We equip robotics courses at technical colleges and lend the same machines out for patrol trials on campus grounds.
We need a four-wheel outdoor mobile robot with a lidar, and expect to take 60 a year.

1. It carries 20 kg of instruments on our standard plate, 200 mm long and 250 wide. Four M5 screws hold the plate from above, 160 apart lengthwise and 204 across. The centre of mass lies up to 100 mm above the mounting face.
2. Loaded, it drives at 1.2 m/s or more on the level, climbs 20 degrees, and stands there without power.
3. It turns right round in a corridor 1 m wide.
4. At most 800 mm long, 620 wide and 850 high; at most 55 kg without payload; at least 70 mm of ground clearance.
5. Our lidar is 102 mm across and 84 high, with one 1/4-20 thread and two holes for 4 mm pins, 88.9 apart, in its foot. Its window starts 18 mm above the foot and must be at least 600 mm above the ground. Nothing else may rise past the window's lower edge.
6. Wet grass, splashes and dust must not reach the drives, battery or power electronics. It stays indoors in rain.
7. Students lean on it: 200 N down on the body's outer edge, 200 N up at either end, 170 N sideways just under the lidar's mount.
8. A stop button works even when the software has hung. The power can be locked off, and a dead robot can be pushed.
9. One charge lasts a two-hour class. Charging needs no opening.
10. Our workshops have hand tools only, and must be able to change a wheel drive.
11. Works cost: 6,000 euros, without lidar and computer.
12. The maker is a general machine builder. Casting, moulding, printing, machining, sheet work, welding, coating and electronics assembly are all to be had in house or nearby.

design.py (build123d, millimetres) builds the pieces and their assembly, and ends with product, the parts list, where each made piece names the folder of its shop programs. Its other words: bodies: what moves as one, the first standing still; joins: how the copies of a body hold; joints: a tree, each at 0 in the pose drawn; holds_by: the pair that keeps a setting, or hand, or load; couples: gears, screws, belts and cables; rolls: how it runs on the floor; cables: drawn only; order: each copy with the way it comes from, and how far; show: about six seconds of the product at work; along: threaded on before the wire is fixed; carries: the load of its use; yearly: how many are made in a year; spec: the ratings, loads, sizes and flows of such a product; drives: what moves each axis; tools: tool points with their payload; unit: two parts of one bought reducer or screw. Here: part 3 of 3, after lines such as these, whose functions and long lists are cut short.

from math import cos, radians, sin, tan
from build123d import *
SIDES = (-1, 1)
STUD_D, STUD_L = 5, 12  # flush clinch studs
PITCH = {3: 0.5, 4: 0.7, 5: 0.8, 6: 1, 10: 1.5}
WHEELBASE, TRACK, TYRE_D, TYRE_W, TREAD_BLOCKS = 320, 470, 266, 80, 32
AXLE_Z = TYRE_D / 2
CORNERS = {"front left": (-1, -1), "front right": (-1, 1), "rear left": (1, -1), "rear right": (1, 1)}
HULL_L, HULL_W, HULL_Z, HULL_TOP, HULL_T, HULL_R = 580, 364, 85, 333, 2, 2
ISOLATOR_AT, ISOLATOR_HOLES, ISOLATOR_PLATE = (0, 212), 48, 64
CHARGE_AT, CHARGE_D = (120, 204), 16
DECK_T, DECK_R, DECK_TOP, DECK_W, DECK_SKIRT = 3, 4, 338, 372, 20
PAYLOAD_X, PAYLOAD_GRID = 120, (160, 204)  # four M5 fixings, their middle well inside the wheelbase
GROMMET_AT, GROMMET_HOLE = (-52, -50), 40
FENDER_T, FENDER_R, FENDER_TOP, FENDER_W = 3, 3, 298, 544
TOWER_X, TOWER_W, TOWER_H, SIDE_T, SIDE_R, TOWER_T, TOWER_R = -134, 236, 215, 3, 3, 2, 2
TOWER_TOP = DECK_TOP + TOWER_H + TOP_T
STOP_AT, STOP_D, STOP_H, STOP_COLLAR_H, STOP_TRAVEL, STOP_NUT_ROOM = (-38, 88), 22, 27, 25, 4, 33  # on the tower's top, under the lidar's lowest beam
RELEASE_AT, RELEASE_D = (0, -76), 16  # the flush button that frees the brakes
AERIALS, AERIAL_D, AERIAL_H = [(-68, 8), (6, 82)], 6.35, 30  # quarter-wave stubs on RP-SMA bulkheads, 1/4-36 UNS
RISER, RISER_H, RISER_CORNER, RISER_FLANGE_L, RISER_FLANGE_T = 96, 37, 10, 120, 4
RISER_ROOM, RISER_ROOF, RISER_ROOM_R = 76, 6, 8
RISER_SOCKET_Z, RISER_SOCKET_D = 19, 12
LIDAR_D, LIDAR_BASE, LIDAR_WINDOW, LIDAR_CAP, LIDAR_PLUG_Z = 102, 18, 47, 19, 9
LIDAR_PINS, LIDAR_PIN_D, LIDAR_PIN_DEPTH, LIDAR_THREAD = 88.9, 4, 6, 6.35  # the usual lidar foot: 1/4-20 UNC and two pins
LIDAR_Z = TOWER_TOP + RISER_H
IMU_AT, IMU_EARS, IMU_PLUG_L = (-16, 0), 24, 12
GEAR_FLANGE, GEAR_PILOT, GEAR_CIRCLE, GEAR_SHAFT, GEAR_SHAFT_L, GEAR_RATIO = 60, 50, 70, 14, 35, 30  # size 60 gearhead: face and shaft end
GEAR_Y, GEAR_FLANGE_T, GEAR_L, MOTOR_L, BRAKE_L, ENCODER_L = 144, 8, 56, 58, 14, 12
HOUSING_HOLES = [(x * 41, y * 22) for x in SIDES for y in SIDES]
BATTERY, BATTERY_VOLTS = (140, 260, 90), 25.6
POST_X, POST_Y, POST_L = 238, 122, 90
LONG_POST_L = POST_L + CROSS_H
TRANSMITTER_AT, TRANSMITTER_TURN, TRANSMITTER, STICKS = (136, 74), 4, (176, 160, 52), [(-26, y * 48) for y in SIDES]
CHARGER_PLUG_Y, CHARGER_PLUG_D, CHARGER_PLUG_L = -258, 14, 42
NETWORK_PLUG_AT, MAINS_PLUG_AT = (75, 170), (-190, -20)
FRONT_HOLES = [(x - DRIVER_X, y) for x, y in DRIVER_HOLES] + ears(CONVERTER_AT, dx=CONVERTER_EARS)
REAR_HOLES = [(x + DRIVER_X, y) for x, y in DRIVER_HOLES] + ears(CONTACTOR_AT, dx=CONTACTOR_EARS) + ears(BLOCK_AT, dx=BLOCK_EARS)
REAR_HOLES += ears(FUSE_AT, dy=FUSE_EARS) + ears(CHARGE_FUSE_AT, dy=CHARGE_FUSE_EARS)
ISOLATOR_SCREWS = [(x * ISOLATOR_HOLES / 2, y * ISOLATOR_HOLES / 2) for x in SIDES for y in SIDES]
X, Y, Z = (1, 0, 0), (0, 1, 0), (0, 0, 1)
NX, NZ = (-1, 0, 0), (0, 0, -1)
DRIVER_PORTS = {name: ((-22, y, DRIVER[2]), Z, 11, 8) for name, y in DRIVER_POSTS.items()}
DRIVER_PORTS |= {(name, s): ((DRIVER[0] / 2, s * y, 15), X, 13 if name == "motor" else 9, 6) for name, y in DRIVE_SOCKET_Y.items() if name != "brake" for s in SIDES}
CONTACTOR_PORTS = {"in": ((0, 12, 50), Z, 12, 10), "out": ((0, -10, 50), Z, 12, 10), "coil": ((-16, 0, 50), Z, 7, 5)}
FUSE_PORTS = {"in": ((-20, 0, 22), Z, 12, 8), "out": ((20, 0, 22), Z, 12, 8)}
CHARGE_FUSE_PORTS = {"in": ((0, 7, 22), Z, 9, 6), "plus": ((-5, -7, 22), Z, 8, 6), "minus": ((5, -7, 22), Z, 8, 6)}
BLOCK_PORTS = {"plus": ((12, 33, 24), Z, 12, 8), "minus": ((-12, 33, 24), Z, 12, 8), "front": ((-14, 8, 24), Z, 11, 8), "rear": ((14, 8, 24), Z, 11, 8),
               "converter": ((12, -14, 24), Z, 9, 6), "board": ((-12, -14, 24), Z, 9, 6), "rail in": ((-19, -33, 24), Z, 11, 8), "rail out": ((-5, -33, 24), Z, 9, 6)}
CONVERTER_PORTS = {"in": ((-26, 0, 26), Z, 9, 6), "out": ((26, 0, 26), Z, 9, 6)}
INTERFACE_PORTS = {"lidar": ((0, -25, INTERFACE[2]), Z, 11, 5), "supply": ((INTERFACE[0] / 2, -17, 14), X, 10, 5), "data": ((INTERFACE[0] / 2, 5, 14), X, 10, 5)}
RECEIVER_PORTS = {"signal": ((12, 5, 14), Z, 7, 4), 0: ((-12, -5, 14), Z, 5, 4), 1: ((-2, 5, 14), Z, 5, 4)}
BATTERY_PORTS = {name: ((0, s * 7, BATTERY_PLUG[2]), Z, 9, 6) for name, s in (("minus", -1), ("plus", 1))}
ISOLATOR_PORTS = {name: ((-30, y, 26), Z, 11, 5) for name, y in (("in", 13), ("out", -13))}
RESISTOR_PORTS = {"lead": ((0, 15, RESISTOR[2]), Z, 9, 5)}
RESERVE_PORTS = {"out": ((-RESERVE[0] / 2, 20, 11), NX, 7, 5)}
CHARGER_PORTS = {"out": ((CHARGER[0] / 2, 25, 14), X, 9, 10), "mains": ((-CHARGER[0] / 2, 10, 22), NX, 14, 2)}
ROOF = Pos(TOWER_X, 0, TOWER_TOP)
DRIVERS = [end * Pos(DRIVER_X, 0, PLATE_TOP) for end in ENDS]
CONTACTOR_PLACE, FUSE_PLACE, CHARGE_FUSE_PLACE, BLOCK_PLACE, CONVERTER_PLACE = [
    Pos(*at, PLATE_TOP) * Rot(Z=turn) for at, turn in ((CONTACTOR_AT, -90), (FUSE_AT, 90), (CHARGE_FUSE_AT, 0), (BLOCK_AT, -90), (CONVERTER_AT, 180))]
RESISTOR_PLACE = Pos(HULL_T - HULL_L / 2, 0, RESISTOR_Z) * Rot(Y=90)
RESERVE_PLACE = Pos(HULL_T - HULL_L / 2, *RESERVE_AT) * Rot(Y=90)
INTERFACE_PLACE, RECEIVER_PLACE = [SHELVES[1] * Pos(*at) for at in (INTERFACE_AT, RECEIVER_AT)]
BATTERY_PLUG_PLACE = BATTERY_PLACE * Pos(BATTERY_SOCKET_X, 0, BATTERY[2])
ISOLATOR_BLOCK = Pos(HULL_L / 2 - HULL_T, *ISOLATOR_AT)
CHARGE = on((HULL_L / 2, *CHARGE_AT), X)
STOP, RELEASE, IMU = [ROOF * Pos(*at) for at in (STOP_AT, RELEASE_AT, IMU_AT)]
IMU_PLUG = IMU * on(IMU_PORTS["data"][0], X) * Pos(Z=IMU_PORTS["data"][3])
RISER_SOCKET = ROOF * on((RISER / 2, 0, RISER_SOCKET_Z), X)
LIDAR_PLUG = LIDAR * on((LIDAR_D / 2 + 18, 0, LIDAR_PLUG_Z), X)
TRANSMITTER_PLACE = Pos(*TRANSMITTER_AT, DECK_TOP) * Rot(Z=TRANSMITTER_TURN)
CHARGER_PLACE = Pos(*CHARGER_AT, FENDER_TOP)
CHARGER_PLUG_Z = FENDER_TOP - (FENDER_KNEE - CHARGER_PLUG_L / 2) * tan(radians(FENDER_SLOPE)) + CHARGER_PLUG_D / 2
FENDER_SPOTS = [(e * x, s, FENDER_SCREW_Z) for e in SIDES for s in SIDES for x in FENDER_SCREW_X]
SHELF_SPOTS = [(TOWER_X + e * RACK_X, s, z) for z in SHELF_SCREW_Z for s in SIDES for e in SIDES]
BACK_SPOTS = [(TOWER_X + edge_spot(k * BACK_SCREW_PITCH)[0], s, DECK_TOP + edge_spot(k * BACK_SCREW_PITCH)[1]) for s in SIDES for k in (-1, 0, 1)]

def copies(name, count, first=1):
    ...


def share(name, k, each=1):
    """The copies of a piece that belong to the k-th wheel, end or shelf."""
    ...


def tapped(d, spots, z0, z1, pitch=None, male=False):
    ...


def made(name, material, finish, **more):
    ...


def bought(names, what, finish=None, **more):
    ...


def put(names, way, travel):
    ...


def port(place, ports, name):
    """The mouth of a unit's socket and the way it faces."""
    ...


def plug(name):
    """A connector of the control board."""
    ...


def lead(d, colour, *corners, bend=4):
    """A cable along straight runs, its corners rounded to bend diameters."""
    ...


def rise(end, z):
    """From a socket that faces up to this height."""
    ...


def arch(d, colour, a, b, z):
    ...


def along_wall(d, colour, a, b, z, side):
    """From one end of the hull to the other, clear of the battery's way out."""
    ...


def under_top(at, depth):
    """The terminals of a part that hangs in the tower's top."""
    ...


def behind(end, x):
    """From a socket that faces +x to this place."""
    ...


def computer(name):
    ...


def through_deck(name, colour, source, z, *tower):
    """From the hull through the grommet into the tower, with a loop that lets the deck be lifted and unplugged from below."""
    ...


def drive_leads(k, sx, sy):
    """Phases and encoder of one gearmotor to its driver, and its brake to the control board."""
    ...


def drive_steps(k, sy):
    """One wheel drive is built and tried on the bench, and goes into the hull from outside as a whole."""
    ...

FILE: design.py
def wheel_steps(k, sy):
    out, inward = (0, sy, 0), (0, -sy, 0)
    one = lambda *names: [f"{name}-{k + 1}" for name in names]
    return [
        put(one("Hub"), out, 50), put(one("Axle washer"), out, 25), put(one("Axle nut"), out, 25),
        {"group": f"wheel {k + 1}", "steps": [
            {"put": one("Tyre", "Inner tube", "Tube valve")}, put(one("Inner rim"), inward, 60), put(one("Outer rim"), out, 60), put(share("Rim screw", k, 4), inward, 60)]},
        put(f"@wheel {k + 1}", out, 90), put(share("Wheel bolt", k, 4), out, 50)]


def sideways(name, spots, outside, first=1):
    """Screws or nuts that go in along y, one step for each side."""
    return [put([f"{name}-{first + j}" for j, spot in enumerate(spots) if spot[1] == s], (0, s * outside, 0), 15) for s in SIDES]


BLACK, YELLOW = "#262628 paint", "#e2b81e paint"
STEEL, STRONG_STEEL, SHEET, BAR = "mild steel S235", "structural steel S355", "aluminium 5052-H32", "aluminium 6061-T6"
GEARMOTOR = ("Gearhead", "Gearhead output", "Motor stator", "Motor rotor", "Motor brake", "Motor encoder")
GEARMOTOR_NAME = "brushless motor 24 V 200 W with planetary gearbox 30:1, 0.5 N m brake and encoder"
TYRE_NAME = "pneumatic tyre 4.10/3.50-4 with inner tube"
LIDAR_NAME = "16-channel lidar with spindle motor 12 V 10 W"
HANDLE_NAME = "padlockable handle for rotary isolator switch"
SWITCH_NAME = "rotary isolator switch 63 A DC, with brass inserts"
STOP_NAME = "emergency stop switch 22 mm, latching, normally closed, 24 V 3 A"
PLUG_NAME = "keyed battery plug 90 A, 2 pole"
TRANSMITTER_NAME = "radio transmitter 2.4 GHz"
TURNS_WITH_WHEEL = {"Gearhead output": 1, "Gearhead key": 1, "Coupling hub": 1, "Coupling screw": 1, "Coupling disc": 1, "Axle": 1, "Bearing inner ring": 2, "Inner spacer": 1, "Hub key": 1, "Hub": 1,
                    "Axle washer": 1, "Axle nut": 1, "Outer rim": 1, "Inner rim": 1, "Tyre": 1, "Inner tube": 1, "Tube valve": 1, "Rim screw": 4, "Wheel bolt": 4}
# Rated: 0.64 N m x 30 x 0.9 at 3000 rpm / 30, or 1.39 m/s. The peak is the drivers' current limit. A brake holds 0.5 N m x 30 = 15 N m.
# Limits of use: slopes to 20 degrees, the payload screwed down with its centre at most 100 above the middle of its fixings; the board ramps starts and stops at 0.5 m/s2, and the drivers hold reverse to 0.5 m/s.
WHEEL_RATED, WHEEL_PEAK, WHEEL_SPEED, PAYLOAD = 17, 20, 600, 20
BRAKE_LEAD_Z = (252, 246, 269, 257)
ORIGIN = [(0, 0)]
TOWER_SIDE_STEPS = [{"group": f"tower side {k + 1}", "steps": [{"put": share("Tower side", k)}, put(share("Tower top nut", k, 2), NZ, 15)]} for k in (0, 1)]
SHELF_STEPS = [{"group": name, "steps": [
    {"put": [f"{name.capitalize()}-1"]}, *sideways("Shelf nut", SHELF_SPOTS[4 * k:4 * k + 4], -1, 4 * k + 1), put(share("Equipment nut", k, 4), NZ, 15),
    put(units, Z, 30), put(share("Equipment screw", k, 4), Z, 60)]}
    for k, (name, units) in enumerate((("lower shelf", ["Computer-1"]), ("upper shelf", ["Lidar interface-1", "Radio receiver-1"])))]
CLINCHED = {
    "Deck nut": ["Hull tub-1"] * 4 + ["Front panel-1", "Rear panel-1"], "Fender nut": ["Hull tub-1"] * 12, "Cross member nut": ["Cross member-1"] * 4 + ["Cross member-2"] * 4,
    "Doubler nut": [c for c in copies("Axle doubler", 4) for _ in HOUSING_HOLES], "Floor stud": ["Hull tub-1"] * 4, "Resistor stud": ["Front panel-1"] * 2, "Reserve stud": ["Front panel-1"] * 2,
    "Lip nut": ["Front panel-1"] * 3 + ["Rear panel-1"] * 3, "Fender stud": ["Fender-1"] * 6 + ["Fender-2"] * 6, "Payload nut": ["Deck-1"] * 4,
    "Plate nut": ["Electronics plate-1"] * len(FRONT_HOLES) + ["Power plate-1"] * len(REAR_HOLES), "Board standoff": ["Electronics plate-1"] * 4, "Tower foot nut": ["Deck-1"] * 4,
    "Tower top nut": ["Tower side-1"] * 2 + ["Tower side-2"] * 2, "Tower back nut": ["Tower back-1"] * 6, "Shelf nut": ["Lower shelf-1"] * 4 + ["Upper shelf-1"] * 4,
    "Equipment nut": ["Lower shelf-1"] * 4 + ["Upper shelf-1"] * 4, "Sensor nut": ["Tower top-1"] * 2, "Riser nut": ["Tower top-1"] * 4}

product = {
    "name": "Four-wheel skid-steer robot with lidar tower",
    "yearly": 60,
    "pieces": {
        **made("Hull tub", STEEL, BLACK), **made("Front panel", STEEL, BLACK), **made("Rear panel", STEEL, BLACK),
        **made("Cross member", STEEL, BLACK), **made("Axle doubler", STRONG_STEEL, BLACK), **made("Lifting grip", STEEL, BLACK),
        **made("Deck", SHEET, BLACK), **made("Deck gasket", "foam", "black foam"), **made("Deck spacer", SHEET, "aluminium"), **made("Fender", SHEET, YELLOW), **made("Fender rail", SHEET, BLACK),
        **made("Tower side", SHEET, BLACK), **made("Tower top", SHEET, BLACK), **made("Tower back", SHEET, BLACK),
        **made("Lower shelf", SHEET, BLACK), **made("Upper shelf", SHEET, BLACK),
        **made("Lidar riser", BAR, "aluminium", threads=[{"male": False, "d": RISER_SOCKET_D, "pitch": 1, "from": [RISER / 2, 0, RISER_SOCKET_Z], "to": [RISER_ROOM / 2, 0, RISER_SOCKET_Z]}]),
        **made("Bearing housing", BAR, "black anodised aluminium"), **made("Housing gasket", "card", "grey card"),
        **made("Coupling hub", "steel C45", "blackened steel"), **made("Coupling disc", "phosphor bronze", "bronze"),
        **made("Axle", "steel C45", "blackened steel"), **made("Inner spacer", "steel C45", "blackened steel"), **made("Outer spacer", BAR, "aluminium"),
        **made("Hub", "steel C45", "zinc steel"),
        **made("Outer rim", BAR, "aluminium", inside="black anodised aluminium"), **made("Inner rim", BAR, "black anodised aluminium"),
        **made("Battery tray", "steel DC01", "zinc steel"), **made("Battery strap", STEEL, "zinc steel"), **made("Battery pad", "foam", "black foam"),
        **made("Electronics plate", SHEET, "aluminium"), **made("Power plate", SHEET, "aluminium"), **made("Control board", "FR4", "green"),
        **bought("Sensor nut", "CLINCH M3"), **bought("Board standoff", "STANDOFF M3x10"),
        **bought("Fender nut, Lip nut, Plate nut, Tower top nut, Tower back nut, Equipment nut, Riser nut", "CLINCH M4"),
        **bought("Deck nut, Cross member nut, Tower foot nut, Shelf nut", "CLINCH M5"), **bought("Doubler nut", "CLINCH M6"),
        **bought("Floor stud, Resistor stud, Reserve stud", f"STUD M{STUD_D}x{STUD_L}", BLACK), **bought("Fender stud", f"STUD M{STUD_D}x{STUD_L}", YELLOW),  # coated with their sheets, the threads masked
        **bought("Rail nut, Resistor nut, Reserve nut", "flange nut DIN 6923 M5", "stainless steel", material="stainless steel", threads=tapped(STUD_D, ORIGIN, 0, 5)),
        **bought("Payload nut", "blind self-clinching nut M5", "black zinc steel", material="steel", threads=tapped(5, ORIGIN, -0.9, 8)),
        **bought("Board screw", "ISO7380 M3x6"), **bought("Sensor screw", "ISO7380 M3x8"),
        **bought("Fender screw, Lip screw, Tower back screw, Equipment screw", "ISO7380 M4x8", "stainless steel"), **bought("Tower top screw", "ISO7380 M4x10", "black zinc steel"),
        **bought("Unit screw, Riser screw", "ISO7380 M4x10", "stainless steel"), **bought("Isolator screw", "ISO7380 M4x16", "stainless steel"),
        **bought("Strap screw, Plate screw", "ISO7380 M5x10"), **bought("Shelf screw", "ISO7380 M5x8", "black zinc steel"),
        **bought("Deck screw, Tower foot screw", "ISO7380 M5x10", "black zinc steel"),
        **bought("Rim screw", "ISO4762 M5x10", "black zinc steel"), **bought("Gearhead screw", "ISO4762 M5x16"),
        **bought("Wheel bolt", "ISO4762 M6x16", "stainless steel"), **bought("Housing screw", "ISO4762 M6x20", "stainless steel"), **bought("Coupling screw", "ISO4026 M4x5"),
        **bought("Axle nut", "ISO7040 M10", "black zinc steel"), **bought("Axle washer", "heavy washer DIN 6340 M10", "black zinc steel", material="steel"),
        **bought("Lidar screw", "socket cap screw 1/4-20 UNC x 1/2", "stainless steel", material="stainless steel", threads=tapped(LIDAR_THREAD, ORIGIN, 0, -12.7, 1.27, True)),
        **bought("Lidar pin", "ISO2338 4x10"),
        **bought("Plate post", "hexagon spacer M5 x 90, male-female", "aluminium", material="aluminium", threads=tapped(5, ORIGIN, 0, -8, male=True) + tapped(5, ORIGIN, POST_L, POST_L - 12)),
        **bought("Long post", "hexagon spacer M5 x 115, female-female", "aluminium", material="aluminium", threads=tapped(5, ORIGIN, 0, 12) + tapped(5, ORIGIN, LONG_POST_L, LONG_POST_L - 12)),
        **bought("Gearhead key", "parallel key DIN 6885 A 5x5x25", "steel", material="steel C45"), **bought("Hub key", "parallel key DIN 6885 A 6x6x18", "steel", material="steel C45"),
        **bought("Bearing outer ring, Bearing inner ring", "BEARING 6004"),  # 2RS; balls, cage and seals count to the outer ring
        **bought("Circlip", "circlip DIN 472 42x1.75", "blackened steel", material="spring steel", flexible=True),
        **bought("Lip seal", "shaft seal DIN 3760 A 30x42x7", "black rubber", material="rubber NBR", grams=12),
        **bought("Grommet", "slit sealing grommet for five cables, for a 40 hole", "black rubber", material="rubber EPDM"),
        **bought("Gearhead", GEARMOTOR_NAME, "aluminium", grams=520), **bought("Gearhead output", GEARMOTOR_NAME, "steel", grams=215),
        **bought("Motor stator", GEARMOTOR_NAME, "black paint", grams=570), **bought("Motor rotor", GEARMOTOR_NAME, "steel", grams=220),
        **bought("Motor brake", GEARMOTOR_NAME, "zinc steel", grams=130), **bought("Motor encoder", GEARMOTOR_NAME, "black plastic", grams=30),
        **bought("Tyre", TYRE_NAME, "black rubber", material="rubber NR", grams=850), **bought("Inner tube", TYRE_NAME, "black rubber", material="rubber", grams=160),
        **bought("Tube valve", TYRE_NAME, "brass", material="brass", grams=10),
        **bought("Isolator plate", HANDLE_NAME, "#e2b81e plastic", material="PA6", grams=45), **bought("Isolator knob", HANDLE_NAME, "#c0201c plastic", material="PA6", grams=40),
        **bought("Isolator spindle", SWITCH_NAME, "zinc steel", grams=25),
        **bought("Isolator switch", SWITCH_NAME, "grey plastic", grams=135,
                 threads=[{"male": False, "d": 4, "pitch": PITCH[4], "from": [0, y, z], "to": [-10, y, z]} for y, z in ISOLATOR_SCREWS]),
        **bought("Stop button", STOP_NAME, "black plastic", grams=25, threads=tapped(STOP_D, ORIGIN, 0, -16, 1, True)),
        **bought("Stop collar", STOP_NAME, "#e2b81e plastic", grams=5), **bought("Stop mushroom", STOP_NAME, "#c0201c plastic", grams=15),
        **bought("Stop button nut", "panel nut M22x1", "nickel", material="brass", threads=tapped(STOP_D, ORIGIN, 0, 5, 1)),
        **bought("Release button", "push button switch 16 mm, flush, momentary, 24 V 3 A", "black anodised aluminium", grams=12, threads=tapped(RELEASE_D, ORIGIN, 0, -14, 1, True)),
        **bought("Aerial", "stub aerial 2.4 GHz with bulkhead jack", "black plastic", grams=8, threads=tapped(AERIAL_D, ORIGIN, 0, -10, 0.7, True)),
        **bought("Aerial nut", "panel nut 1/4-36 UNS", "nickel", material="brass", threads=tapped(AERIAL_D, ORIGIN, 0, 2, 0.7)),
        **bought("Charge socket", "panel socket GX16, 2 pole 7 A, with cap", "nickel", grams=18, threads=tapped(CHARGE_D, ORIGIN, 0, -12, 1, True)),
        **bought("Charge socket nut, Release button nut", "panel nut M16x1", "nickel", material="brass", threads=tapped(CHARGE_D, ORIGIN, 0, 3, 1)),
        **bought("Battery", "LiFePO4 battery 25.6 V 20 Ah 80 A with common-port protection board and thermistor", "#2456a6 plastic", grams=4600),
        **bought("Battery plug", PLUG_NAME, "#e2b81e plastic", grams=10), **bought("Battery contact", PLUG_NAME, "brass", material="brass", grams=5),
        **bought("Braking resistor", "aluminium-housed braking resistor 2.2 ohm 200 W", "aluminium", grams=260),
        **bought("Reserve battery", "battery case with eight lithium cells CR123A, 24 V 1.4 Ah", "black plastic", grams=180),
        **bought("Motor driver", "dual brushless motor driver 24 V 2 x 20 A with CAN, enable input and brake chopper", "black anodised aluminium", grams=330),
        **bought("Contactor", "contactor 24 V 100 A, coil 0.15 A", "black plastic", grams=190),
        **bought("Main fuse", "MIDI fuse 50 A in holder", "#b02a20 plastic", grams=55), **bought("Charge fuse", "blade fuse 7.5 A in two-pole holder", "black plastic", grams=25),
        **bought("Fuse block", "split blade fuse block 10 A and 5 A, one separate way 3 A, with 100 A negative bus", "black plastic", grams=130),
        **bought("Converter", "DC-DC converter 24 V to 12 V 10 A", "aluminium", grams=170),
        **bought("Computer", "fanless computer 12 V 25 W with CAN, Ethernet and 12 V outlet", "black anodised aluminium", grams=850),
        **bought("Lidar interface", "lidar interface box 12 V", "aluminium", grams=150),
        **bought("Radio receiver", "diversity radio receiver 2.4 GHz 5 V", "black plastic", grams=15),
        **bought("Inertial sensor", "inertial sensor 5 V 0.5 W", "orange plastic", grams=30), **bought("Inertial plug", "keyed cable plug, 4 pole", "black plastic", grams=2),
        **bought("Riser socket", "panel socket M12, 5 pole", "nickel", grams=14, threads=tapped(RISER_SOCKET_D, ORIGIN, 0, -9, 1, True)),
        **bought("Riser plug, Lidar plug", "moulded circular cable plug", "black plastic", grams=12),
        **bought("Lidar base", LIDAR_NAME, "#d4d6d8 paint", grams=290, threads=tapped(LIDAR_THREAD, ORIGIN, 0, 9, 1.27)),
        **bought("Lidar window", LIDAR_NAME, "#082a52 plastic", grams=45), **bought("Lidar rotor", LIDAR_NAME, "black plastic", grams=380),
        **bought("Lidar cap", LIDAR_NAME, "#d4d6d8 paint", grams=125),
        **bought("Transmitter", TRANSMITTER_NAME, "#b9bbbf plastic", grams=650, prop=True), **bought("Transmitter stick", TRANSMITTER_NAME, "brass", grams=5, prop=True),
        **bought("Charger", "battery charger 29.2 V 5 A", "black plastic", grams=700, prop=True), **bought("Charger plug", "cable plug GX16, 2 pole", "dark grey plastic", grams=20, prop=True),
        **bought("Network plug", "RJ45 plug", "#2748a8 plastic", grams=4), **bought("Mains plug", "moulded cable plug, 2 pole", "black plastic", grams=20, prop=True),
    },
    "bodies": {
        "hull": ["Hull tub-1"],
        **{f"{name} wheel": [c for piece, each in TURNS_WITH_WHEEL.items() for c in share(piece, k, each)] for k, name in enumerate(CORNERS)},
        **{f"{name} rotor": share("Motor rotor", k) for k, name in enumerate(CORNERS)},
        "lidar head": ["Lidar rotor-1"], "knob": ["Isolator knob-1", "Isolator spindle-1"], "mushroom": ["Stop mushroom-1"]},
    # The hull is MIG welded in a jig. The end panels and their corners are welded tight; each doubler is bolted to its wall and plug welded through its six holes;
    # the cross members are stitched to the floor and to the doublers' tabs, and the grips to the end panels along the top and bottom of their backs. The gasket's face is ground flush. All cut edges are deburred before they are coated.
    # Every screw is set with medium-strength threadlocker, which also seals the threads and heads that pass the hull's skin; the axle nuts have nylon inserts.
    # The axle nuts are tightened to 20 N m with a torque wrench, in service too: the axle's thread is soft C45.
    "joins": [
        *[[c, "Hull tub-1", "weld"] for c in ["Front panel-1", "Rear panel-1", *copies("Cross member", 2), *copies("Axle doubler", 4)]],
        *[[f"Cross member-{k // 2 + 1}", f"Axle doubler-{k + 1}", "weld"] for k in range(4)],
        *[[f"Lifting grip-{k + 1}", panel, "weld"] for k, panel in enumerate(["Front panel-1"] * 2 + ["Rear panel-1"] * 2)],
        *[[f"{name}-{k + 1}", sheet, "press"] for name, sheets in CLINCHED.items() for k, sheet in enumerate(sheets)],  # clinched: the sheet flows into an undercut
        *[[f"Bearing inner ring-{k + 1}", f"Axle-{k // 2 + 1}", "press"] for k in range(8)],  # k6; the axle nut clamps them as well
        *[[f"Lip seal-{k}", f"Bearing housing-{k}", "press"] for k in range(1, 5)],  # its rubber jacket is 0.15 to 0.3 over size as sold
        *[[f"Battery pad-{k}", f"Battery strap-{k}", "glue"] for k in (1, 2)], *[[c, "Deck-1", "glue"] for c in ["Deck gasket-1", *copies("Deck spacer", 6)]],
        ["Transmitter-1", "Deck-1", "rests"], ["Charger-1", "Fender-1", "rests"], ["Network plug-1", "Deck-1", "rests"], ["Mains plug-1", "Deck-1", "rests"],
        *[[f"Tube valve-{k}", f"Inner tube-{k}", "glue"] for k in range(1, 5)]],  # vulcanised in by the tube's maker
    "joints": [
        *[{"name": f"{name} {what}", "type": "hinge", "on": "hull", "moves": f"{name} {what}", "at": [sx * WHEELBASE / 2, sy * y, AXLE_Z], "axis": [0, -1, 0]}
          for what, y in (("wheel", TRACK / 2), ("rotor", GEAR_Y - GEAR_L)) for name, (sx, sy) in CORNERS.items()],
        {"name": "lidar", "type": "hinge", "on": "hull", "moves": "lidar head", "at": [TOWER_X, 0, LIDAR_Z + LIDAR_BASE], "axis": [0, 0, 1]},
        # On as it stands, off at 90; the detent and the end stops are in the switch behind the plate
        {"name": "isolator", "type": "hinge", "on": "hull", "moves": "knob", "at": [HULL_L / 2, *ISOLATOR_AT], "axis": [1, 0, 0], "range": [0, 90], "holds_by": ["Isolator spindle-1", "Isolator switch-1"]},
        # It latches when pushed, and is pulled to let go.
        {"name": "stop", "type": "slide", "on": "hull", "moves": "mushroom", "at": list(STOP.position), "axis": [0, 0, -1], "range": [0, STOP_TRAVEL], "holds_by": ["Stop mushroom-1", "Stop button-1"]}],
    "couples": [{"follows": f"{name} rotor", "drive": f"{name} wheel", "ratio": GEAR_RATIO, "between": [f"Motor rotor-{k + 1}", f"Gearhead output-{k + 1}"], "unit": True} for k, name in enumerate(CORNERS)],
    "drives": [
        *[{"joint": f"{name} wheel", "by": [f"Motor stator-{k + 1}", f"Motor rotor-{k + 1}"], "rated": WHEEL_RATED, "peak": WHEEL_PEAK, "speed": WHEEL_SPEED, "brake": True} for k, name in enumerate(CORNERS)],
        {"joint": "lidar", "by": ["Lidar base-1", "Lidar rotor-1"], "rated": 0.02, "peak": 0.05, "speed": 7200}],
    "rolls": {"along": [-1, 0, 0], "wheels": [[f"{name} wheel", f"Tyre-{k + 1}"] for k, name in enumerate(CORNERS)]},
    "tools": [{"on": "Deck-1", "at": [PAYLOAD_X, 0, DECK_TOP], "payload_kg": PAYLOAD}],
    "carries": [{"on": ["Deck-1"], "newtons": PAYLOAD * 10}],

    # Battery rail, 25.6 V 48 A (56 A for seconds): pack, its plug, 50 A fuse, isolator; 6 mm2. The plug lies open under the deck, and is pulled before any other work.
    # Drive rail, 25.6 V: the contactor feeds both dual drivers, 21 A each (25 A peak); the returns meet on the fuse block's negative bus.
    # The board precharges this rail through 15 ohm and measures it, over the fuse block's separate way (3 A): it closes the contactor only within 3 V of the pack, and refuses to start again if the rail stayed up while the stop was pressed.
    # Braking current goes back through the pack's protection board; over 30.5 V (pack full, cold or cut off) the front driver's chopper puts up to 420 W into the resistor on the front panel.
    # Each gearmotor has two cables from its channel of a driver, phases (10.5 A, 12.5 A peak) and Hall sensors with encoder (5 V), and one from the board for its brake (24 V 0.25 A).
    # 12 V 10 A: fuse block (10 A), converter, computer; its outlet feeds the lidar through the interface box, its USB the inertial sensor.
    # 5 V and 3.3 V, 0.5 A: fuse block (5 A), control board; the board feeds the radio receiver, and talks CAN to the drivers and the computer.
    # Stop circuit, 24 V 1.3 A: the contactor's coil, the precharge, the four brakes and the drivers' enable inputs (a core of their CAN cables) are all fed through the stop button,
    # so that it cuts the drives in two ways and shuts the brakes without the firmware.
    # Charging, 29.2 V 5 A: rear socket, 7.5 A fuse, the pack's side of the isolator; back from the negative bus to the fuse holder's second pole and the socket; 2.5 mm2.
    # Brake release, 24 V 1 A: from the charging socket through a 2 A fuse and the button on the tower. While that is held the robot can be pushed, switched off or stopped.
    # If the battery is flat, the reserve battery feeds the button through its own 2 A fuse on the board; diodes there keep each supply out of the other, so that its cells are never charged.
    # The board's supply, the brake release's feed, the reserve battery and the stop loop each have a plug that fits no other place.
    "cables": [
        arch(6, "red", port(BATTERY_PLUG_PLACE, BATTERY_PORTS, "plus"), port(FUSE_PLACE, FUSE_PORTS, "in"), 300),
        arch(6, "black", port(BATTERY_PLUG_PLACE, BATTERY_PORTS, "minus"), port(BLOCK_PLACE, BLOCK_PORTS, "minus"), 288),
        arch(6, "red", port(FUSE_PLACE, FUSE_PORTS, "out"), port(ISOLATOR_BLOCK, ISOLATOR_PORTS, "in"), 280),
        arch(6, "red", port(ISOLATOR_BLOCK, ISOLATOR_PORTS, "out"), port(CONTACTOR_PLACE, CONTACTOR_PORTS, "in"), 308),
        arch(5, "red", port(CONTACTOR_PLACE, CONTACTOR_PORTS, "in"), port(BLOCK_PLACE, BLOCK_PORTS, "plus"), 294),
        arch(6, "red", port(CONTACTOR_PLACE, CONTACTOR_PORTS, "out"), port(DRIVERS[1], DRIVER_PORTS, "plus"), 292),
        along_wall(6, "red", port(CONTACTOR_PLACE, CONTACTOR_PORTS, "out"), port(DRIVERS[0], DRIVER_PORTS, "plus"), 303, 1),
        arch(6, "black", port(BLOCK_PLACE, BLOCK_PORTS, "rear"), port(DRIVERS[1], DRIVER_PORTS, "minus"), 281),
        along_wall(6, "black", port(BLOCK_PLACE, BLOCK_PORTS, "front"), port(DRIVERS[0], DRIVER_PORTS, "minus"), 272, -1),
        along_wall(5, "grey", port(BLOCK_PLACE, BLOCK_PORTS, "converter"), port(CONVERTER_PLACE, CONVERTER_PORTS, "in"), 262, -1),
        along_wall(4, "grey", port(BLOCK_PLACE, BLOCK_PORTS, "board"), plug("supply"), 251, -1),
        along_wall(3, "yellow", port(CONTACTOR_PLACE, CONTACTOR_PORTS, "coil"), plug("coil"), 276, 1),
        arch(5, "red", port(CONTACTOR_PLACE, CONTACTOR_PORTS, "out"), port(BLOCK_PLACE, BLOCK_PORTS, "rail in"), 311),
        along_wall(3, "red", port(BLOCK_PLACE, BLOCK_PORTS, "rail out"), plug("rail"), 283, -1),
        along_wall(3, "grey", port(CHARGE_FUSE_PLACE, CHARGE_FUSE_PORTS, "in"), plug("feed"), 314, 1),
        arch(3, "grey", port(RESERVE_PLACE, RESERVE_PORTS, "out"), plug("reserve"), 304),
        arch(4, "green", plug("front can"), port(DRIVERS[0], DRIVER_PORTS, "can"), 263),
        along_wall(4, "green", port(DRIVERS[1], DRIVER_PORTS, "can"), plug("rear can"), 263, 1),
        lead(5, "white", *behind(port(RESISTOR_PLACE, RESISTOR_PORTS, "lead"), -236), (-236, 15, 288), *rise(port(DRIVERS[0], DRIVER_PORTS, "resistor"), 288)[::-1], bend=3.5),
        lead(5, "grey", (CHARGE * Pos(Z=-16)).position, (255, *CHARGE_AT), (255, CHARGE_AT[0], 256), *rise(port(CHARGE_FUSE_PLACE, CHARGE_FUSE_PORTS, "in"), 256)[::-1], bend=3.5),
        arch(4, "red", port(CHARGE_FUSE_PLACE, CHARGE_FUSE_PORTS, "plus"), port(FUSE_PLACE, FUSE_PORTS, "out"), 265),
        arch(4, "black", port(CHARGE_FUSE_PLACE, CHARGE_FUSE_PORTS, "minus"), port(BLOCK_PLACE, BLOCK_PORTS, "minus"), 273),
        *[cable for k, (sx, sy) in enumerate(CORNERS.values()) for cable in drive_leads(k, sx, sy)],
        through_deck("supply", "red", port(CONVERTER_PLACE, CONVERTER_PORTS, "out"), 298, computer("supply")[0]),
        through_deck("can", "green", plug("computer"), 311, computer("can")[0]),
        through_deck("receiver", "white", plug("receiver"), 306, *rise(port(RECEIVER_PLACE, RECEIVER_PORTS, "signal"), 488)[::-1]),
        through_deck("stop", "black", plug("stop"), 316, *rise(under_top(STOP_AT, 40), 498)[::-1]),
        through_deck("release", "grey", plug("release"), 293, *rise(under_top(RELEASE_AT, 28), 504)[::-1]),
        *[lead(2.5, "black", *rise(port(RECEIVER_PLACE, RECEIVER_PORTS, k), z), *rise(under_top(at, 10), z)[::-1]) for k, (at, z) in enumerate(zip(AERIALS, (492, 526)))],
        *[lead(5, colour, *behind(computer(f"lidar {name}"), GROMMET_AT[0]), *behind(port(INTERFACE_PLACE, INTERFACE_PORTS, name), GROMMET_AT[0])[::-1]) for name, colour in (("supply", "red"), ("data", "yellow"))],
        lead(5, "black", (LIDAR_PLUG * Pos(Z=39)).position, (4, 0, LIDAR_Z + LIDAR_PLUG_Z), (4, 0, 564), (-53, 0, 514), *rise(port(INTERFACE_PLACE, INTERFACE_PORTS, "lidar"), 514)[::-1], bend=5),
        lead(3.5, "light grey", (RISER_SOCKET * Pos(Z=52)).position, (-19, 0, TOWER_TOP + RISER_SOCKET_Z), (-19, 0, 551), (-56, -14, 524), *behind(computer("imu"), -56)[::-1]),
        lead(3, "grey", (IMU_PLUG * Pos(Z=IMU_PLUG_L)).position, *[(ROOF * Pos(*p)).position for p in ((27, 0, 7), (27, 29, 7), (-27, 29, RISER_SOCKET_Z), (-27, 0, RISER_SOCKET_Z))],
             (RISER_SOCKET * Pos(Z=-9)).position, bend=3.5),  # slack for lifting the riser
        lead(5, "blue", *behind(computer("network"), -50), (-50, 60, 346), (20, 112, 347), (25, NETWORK_PLUG_AT[1], 342.5), (NETWORK_PLUG_AT[0] - 14, NETWORK_PLUG_AT[1], 342.5), bend=3.5),
        lead(3.5, "light grey", *behind(computer("trainer"), -55), (-50, -45, 362), (10, 72, 376), (TRANSMITTER_PLACE * Pos(-TRANSMITTER[0] / 2 - 12, 0, TRANSMITTER[2] - 16)).position),
        lead(3.5, "black", port(CHARGER_PLACE, CHARGER_PORTS, "out")[0], (-80, -204, 312), (-55, -188, 283), (-10, -188, 245), (20, -200, 253), (50, -230, 279), (50, CHARGER_PLUG_Y, 282),
             (34, CHARGER_PLUG_Y, CHARGER_PLUG_Z + 9), (CHARGER_PLUG_L / 2, CHARGER_PLUG_Y, CHARGER_PLUG_Z), bend=3.2),
        lead(3.5, "black", port(CHARGER_PLACE, CHARGER_PORTS, "mains")[0], (-274, -219, 320), (-264, -275, 303), (-200, -275, 303), (-190, -275, 345), (-160, -200, 345), (-185, -200, 364),
             (-215, -206, 375), (-245, -213, 377), (-270, -222, 367), (-294, -205, 341), (-303, -112, 339), (-278, -95, 392), (-245, MAINS_PLUG_AT[1], 392), (-228, MAINS_PLUG_AT[1], DECK_TOP + 7),
             (MAINS_PLUG_AT[0] - 15, MAINS_PLUG_AT[1], DECK_TOP + 7), bend=3.2),
    ],
    "order": [
        {"put": ["Hull tub-1"]}, put(copies("Deck nut", 4), NZ, 15), *sideways("Fender nut", FENDER_SPOTS, -1), put(copies("Floor stud", 4), NZ, 20),
        *[step for k, (_, sy) in enumerate(CORNERS.values()) for step in (
            {"group": f"doubler {k + 1}", "steps": [{"put": share("Axle doubler", k)}, put(share("Doubler nut", k, 4), (0, -sy, 0), 15)]}, put(f"@doubler {k + 1}", (0, -sy, 0), 40))],
        *[step for k, s in enumerate(SIDES) for step in (
            {"group": f"cross member {k + 1}", "steps": [{"put": share("Cross member", k)}, put(share("Cross member nut", k, 4), NZ, 35)]},
            {"put": [f"@cross member {k + 1}"], "path": [[0, 0, 110], [s * 260, 0, 0]]})],
        {"group": "front panel", "steps": [{"put": ["Front panel-1"]}, put("Deck nut-5", NZ, 15), put(share("Lip nut", 0, 3), X, 15), put(copies("Resistor stud", 2) + copies("Reserve stud", 2), NX, 20),
                                            put(share("Lifting grip", 0, 2), NX, 40)]},
        put("@front panel", NX, 60),
        {"group": "rear panel", "steps": [{"put": ["Rear panel-1"]}, put("Deck nut-6", NZ, 15), put(share("Lip nut", 1, 3), NX, 15), put(share("Lifting grip", 1, 2), X, 40)]},
        put("@rear panel", X, 60), put("Braking resistor-1", X, 40), {"put": ["Reserve battery-1"], "path": [[40, 0, 0], [0, -15, 0], [0, 0, 200]]}, put(copies("Resistor nut", 2) + copies("Reserve nut", 2), X, 40),
        *[step for k, (_, sy) in enumerate(CORNERS.values()) for step in drive_steps(k, sy)],
        put(["Isolator switch-1", "Isolator spindle-1"], NX, 70), put(["Isolator plate-1", "Isolator knob-1"], X, 30), put(copies("Isolator screw", 4), X, 50),
        put("Charge socket-1", X, 30), {"put": ["Charge socket nut-1"], "path": [[-40, 0, 0], [0, 0, 200]]},
        put("Battery tray-1", Z, 260), put("Battery-1", Z, 260),
        *[step for k in (1, 2) for step in (
            {"group": f"strap {k}", "steps": [{"put": [f"Battery strap-{k}"]}, put(f"Battery pad-{k}", NZ, 80)]}, put(f"@strap {k}", Z, 240))],
        put(copies("Strap screw", 4), Z, 240), put(copies("Plate post", 4) + copies("Long post", 4), Z, 260),
        {"group": "electronics", "steps": [
            {"put": ["Electronics plate-1"]}, put(copies("Plate nut", len(FRONT_HOLES)), NZ, 15), put(copies("Board standoff", 4), NZ, 15),
            put(["Motor driver-1", "Converter-1"], Z, 30), put(copies("Unit screw", len(FRONT_HOLES)), Z, 80), put("Control board-1", Z, 70), put(copies("Board screw", 4), Z, 70)]},
        {"group": "power", "steps": [
            {"put": ["Power plate-1"]}, put(copies("Plate nut", len(REAR_HOLES), len(FRONT_HOLES) + 1), NZ, 15),
            put(["Motor driver-2", "Contactor-1", "Main fuse-1", "Charge fuse-1", "Fuse block-1"], Z, 30), put(copies("Unit screw", len(REAR_HOLES), len(FRONT_HOLES) + 1), Z, 80)]},
        put("@electronics", Z, 150), put("@power", Z, 150), put(copies("Plate screw", 8), Z, 150), put(["Battery plug-1", *copies("Battery contact", 2)], Z, 180),
        *[put(f"Fender rail-{k + 1}", (0, sy, 0), 40) for k, (_, sy) in enumerate(CORNERS.values())], *sideways("Fender screw", FENDER_SPOTS, 1),
        *[step for k, s in enumerate(SIDES) for step in (
            {"group": f"fender {k + 1}", "steps": [{"put": share("Fender", k)}, put(share("Fender stud", k, 6), Z, 20)]},
            put(f"@fender {k + 1}", Z, 110), put(share("Lip screw", k, 3), (s, 0, 0), 20), put(share("Rail nut", k, 6), NZ, 40))],
        {"group": "deck", "steps": [{"put": ["Deck-1"]}, put(copies("Tower foot nut", 4) + copies("Payload nut", 4), NZ, 35), put("Deck gasket-1", NZ, 40), put(copies("Deck spacer", 6), NZ, 40), put("Grommet-1", Z, 15)]},
        put("@deck", Z, 50), put(copies("Deck screw", 6), Z, 20),
        *[step for k, (_, sy) in enumerate(CORNERS.values()) for step in wheel_steps(k, sy)],
        {"group": "tower", "steps": [
            TOWER_SIDE_STEPS[0], {"put": ["@tower side 1"]}, *SHELF_STEPS, put("@lower shelf", Y, 30), put("@upper shelf", Y, 30), TOWER_SIDE_STEPS[1], put("@tower side 2", Y, 40),
            *sideways("Shelf screw", SHELF_SPOTS, 1),
            {"group": "tower top", "steps": [
                {"put": ["Tower top-1"]}, put(copies("Sensor nut", 2), NZ, 15), put(copies("Riser nut", 4), NZ, 15), put("Inertial sensor-1", Z, 20), put(copies("Sensor screw", 2), Z, 35),
                put("Inertial plug-1", X, 15), put(["Stop button-1", "Stop collar-1", "Stop mushroom-1"], Z, 50), put(["Release button-1", *copies("Aerial", 2)], Z, 40),
                put(["Stop button nut-1", "Release button nut-1", *copies("Aerial nut", 2)], NZ, 50)]},
            put("@tower top", Z, 50), put(copies("Tower top screw", 4), Z, 50)]},
        put("@tower", Z, 20), put(copies("Tower foot screw", 4), Z, 30),
        {"group": "lidar", "steps": [
            {"put": ["Lidar riser-1"]}, put(copies("Lidar pin", 2), Z, 15), put("Riser socket-1", X, 25),
            put(["Lidar base-1", "Lidar window-1", "Lidar rotor-1", "Lidar cap-1"], Z, 20), put("Lidar screw-1", NZ, 50)]},
        put("@lidar", Z, 40), put(copies("Riser screw", 4), Z, 130), put(["Riser plug-1", "Lidar plug-1"], X, 30),
        {"group": "tower back", "steps": [{"put": ["Tower back-1"]}, *sideways("Tower back nut", BACK_SPOTS, -1)]},
        put("@tower back", X, 60), *sideways("Tower back screw", BACK_SPOTS, 1),
        put("Network plug-1", Z, 20), put("Mains plug-1", Z, 10), put(["Transmitter-1", *copies("Transmitter stick", 2)], Z, 40), put("Charger-1", Z, 60), put("Charger plug-1", Z, 100)],
    "show": [
        {"move": {"lidar": 360}, "seconds": 0.8},
        {"move": {"roll": 800, "lidar": 1440}, "seconds": 2.2},
        {"move": {"lidar": 1800}, "seconds": 0.6},
        {"move": {"roll": 0, "lidar": 2880}, "seconds": 2.2}],
    "spec": {"grams": 44400, "size": [696, 550, 677], "volts": BATTERY_VOLTS, "watts": 1200,
             "loads": [{"joint": "rear left wheel", "newton_metres": WHEEL_PEAK},
                       {"on": "Fender-2", "newtons": 200, "way": [0, 0, -1], "at": [WHEELBASE / 2, -FENDER_W / 2, FENDER_TOP]},
                       {"on": "Fender-1", "newtons": 200, "way": [0, 0, 1], "at": [-HULL_L / 2 - 40, 0, FENDER_TOP - 30]},
                       {"on": "Tower top-1", "newtons": 170, "way": [0, 1, 0], "at": [TOWER_X, -TOWER_W / 2, TOWER_TOP]}]},  # hands; unladen, it tips at 178 N on the tower
}
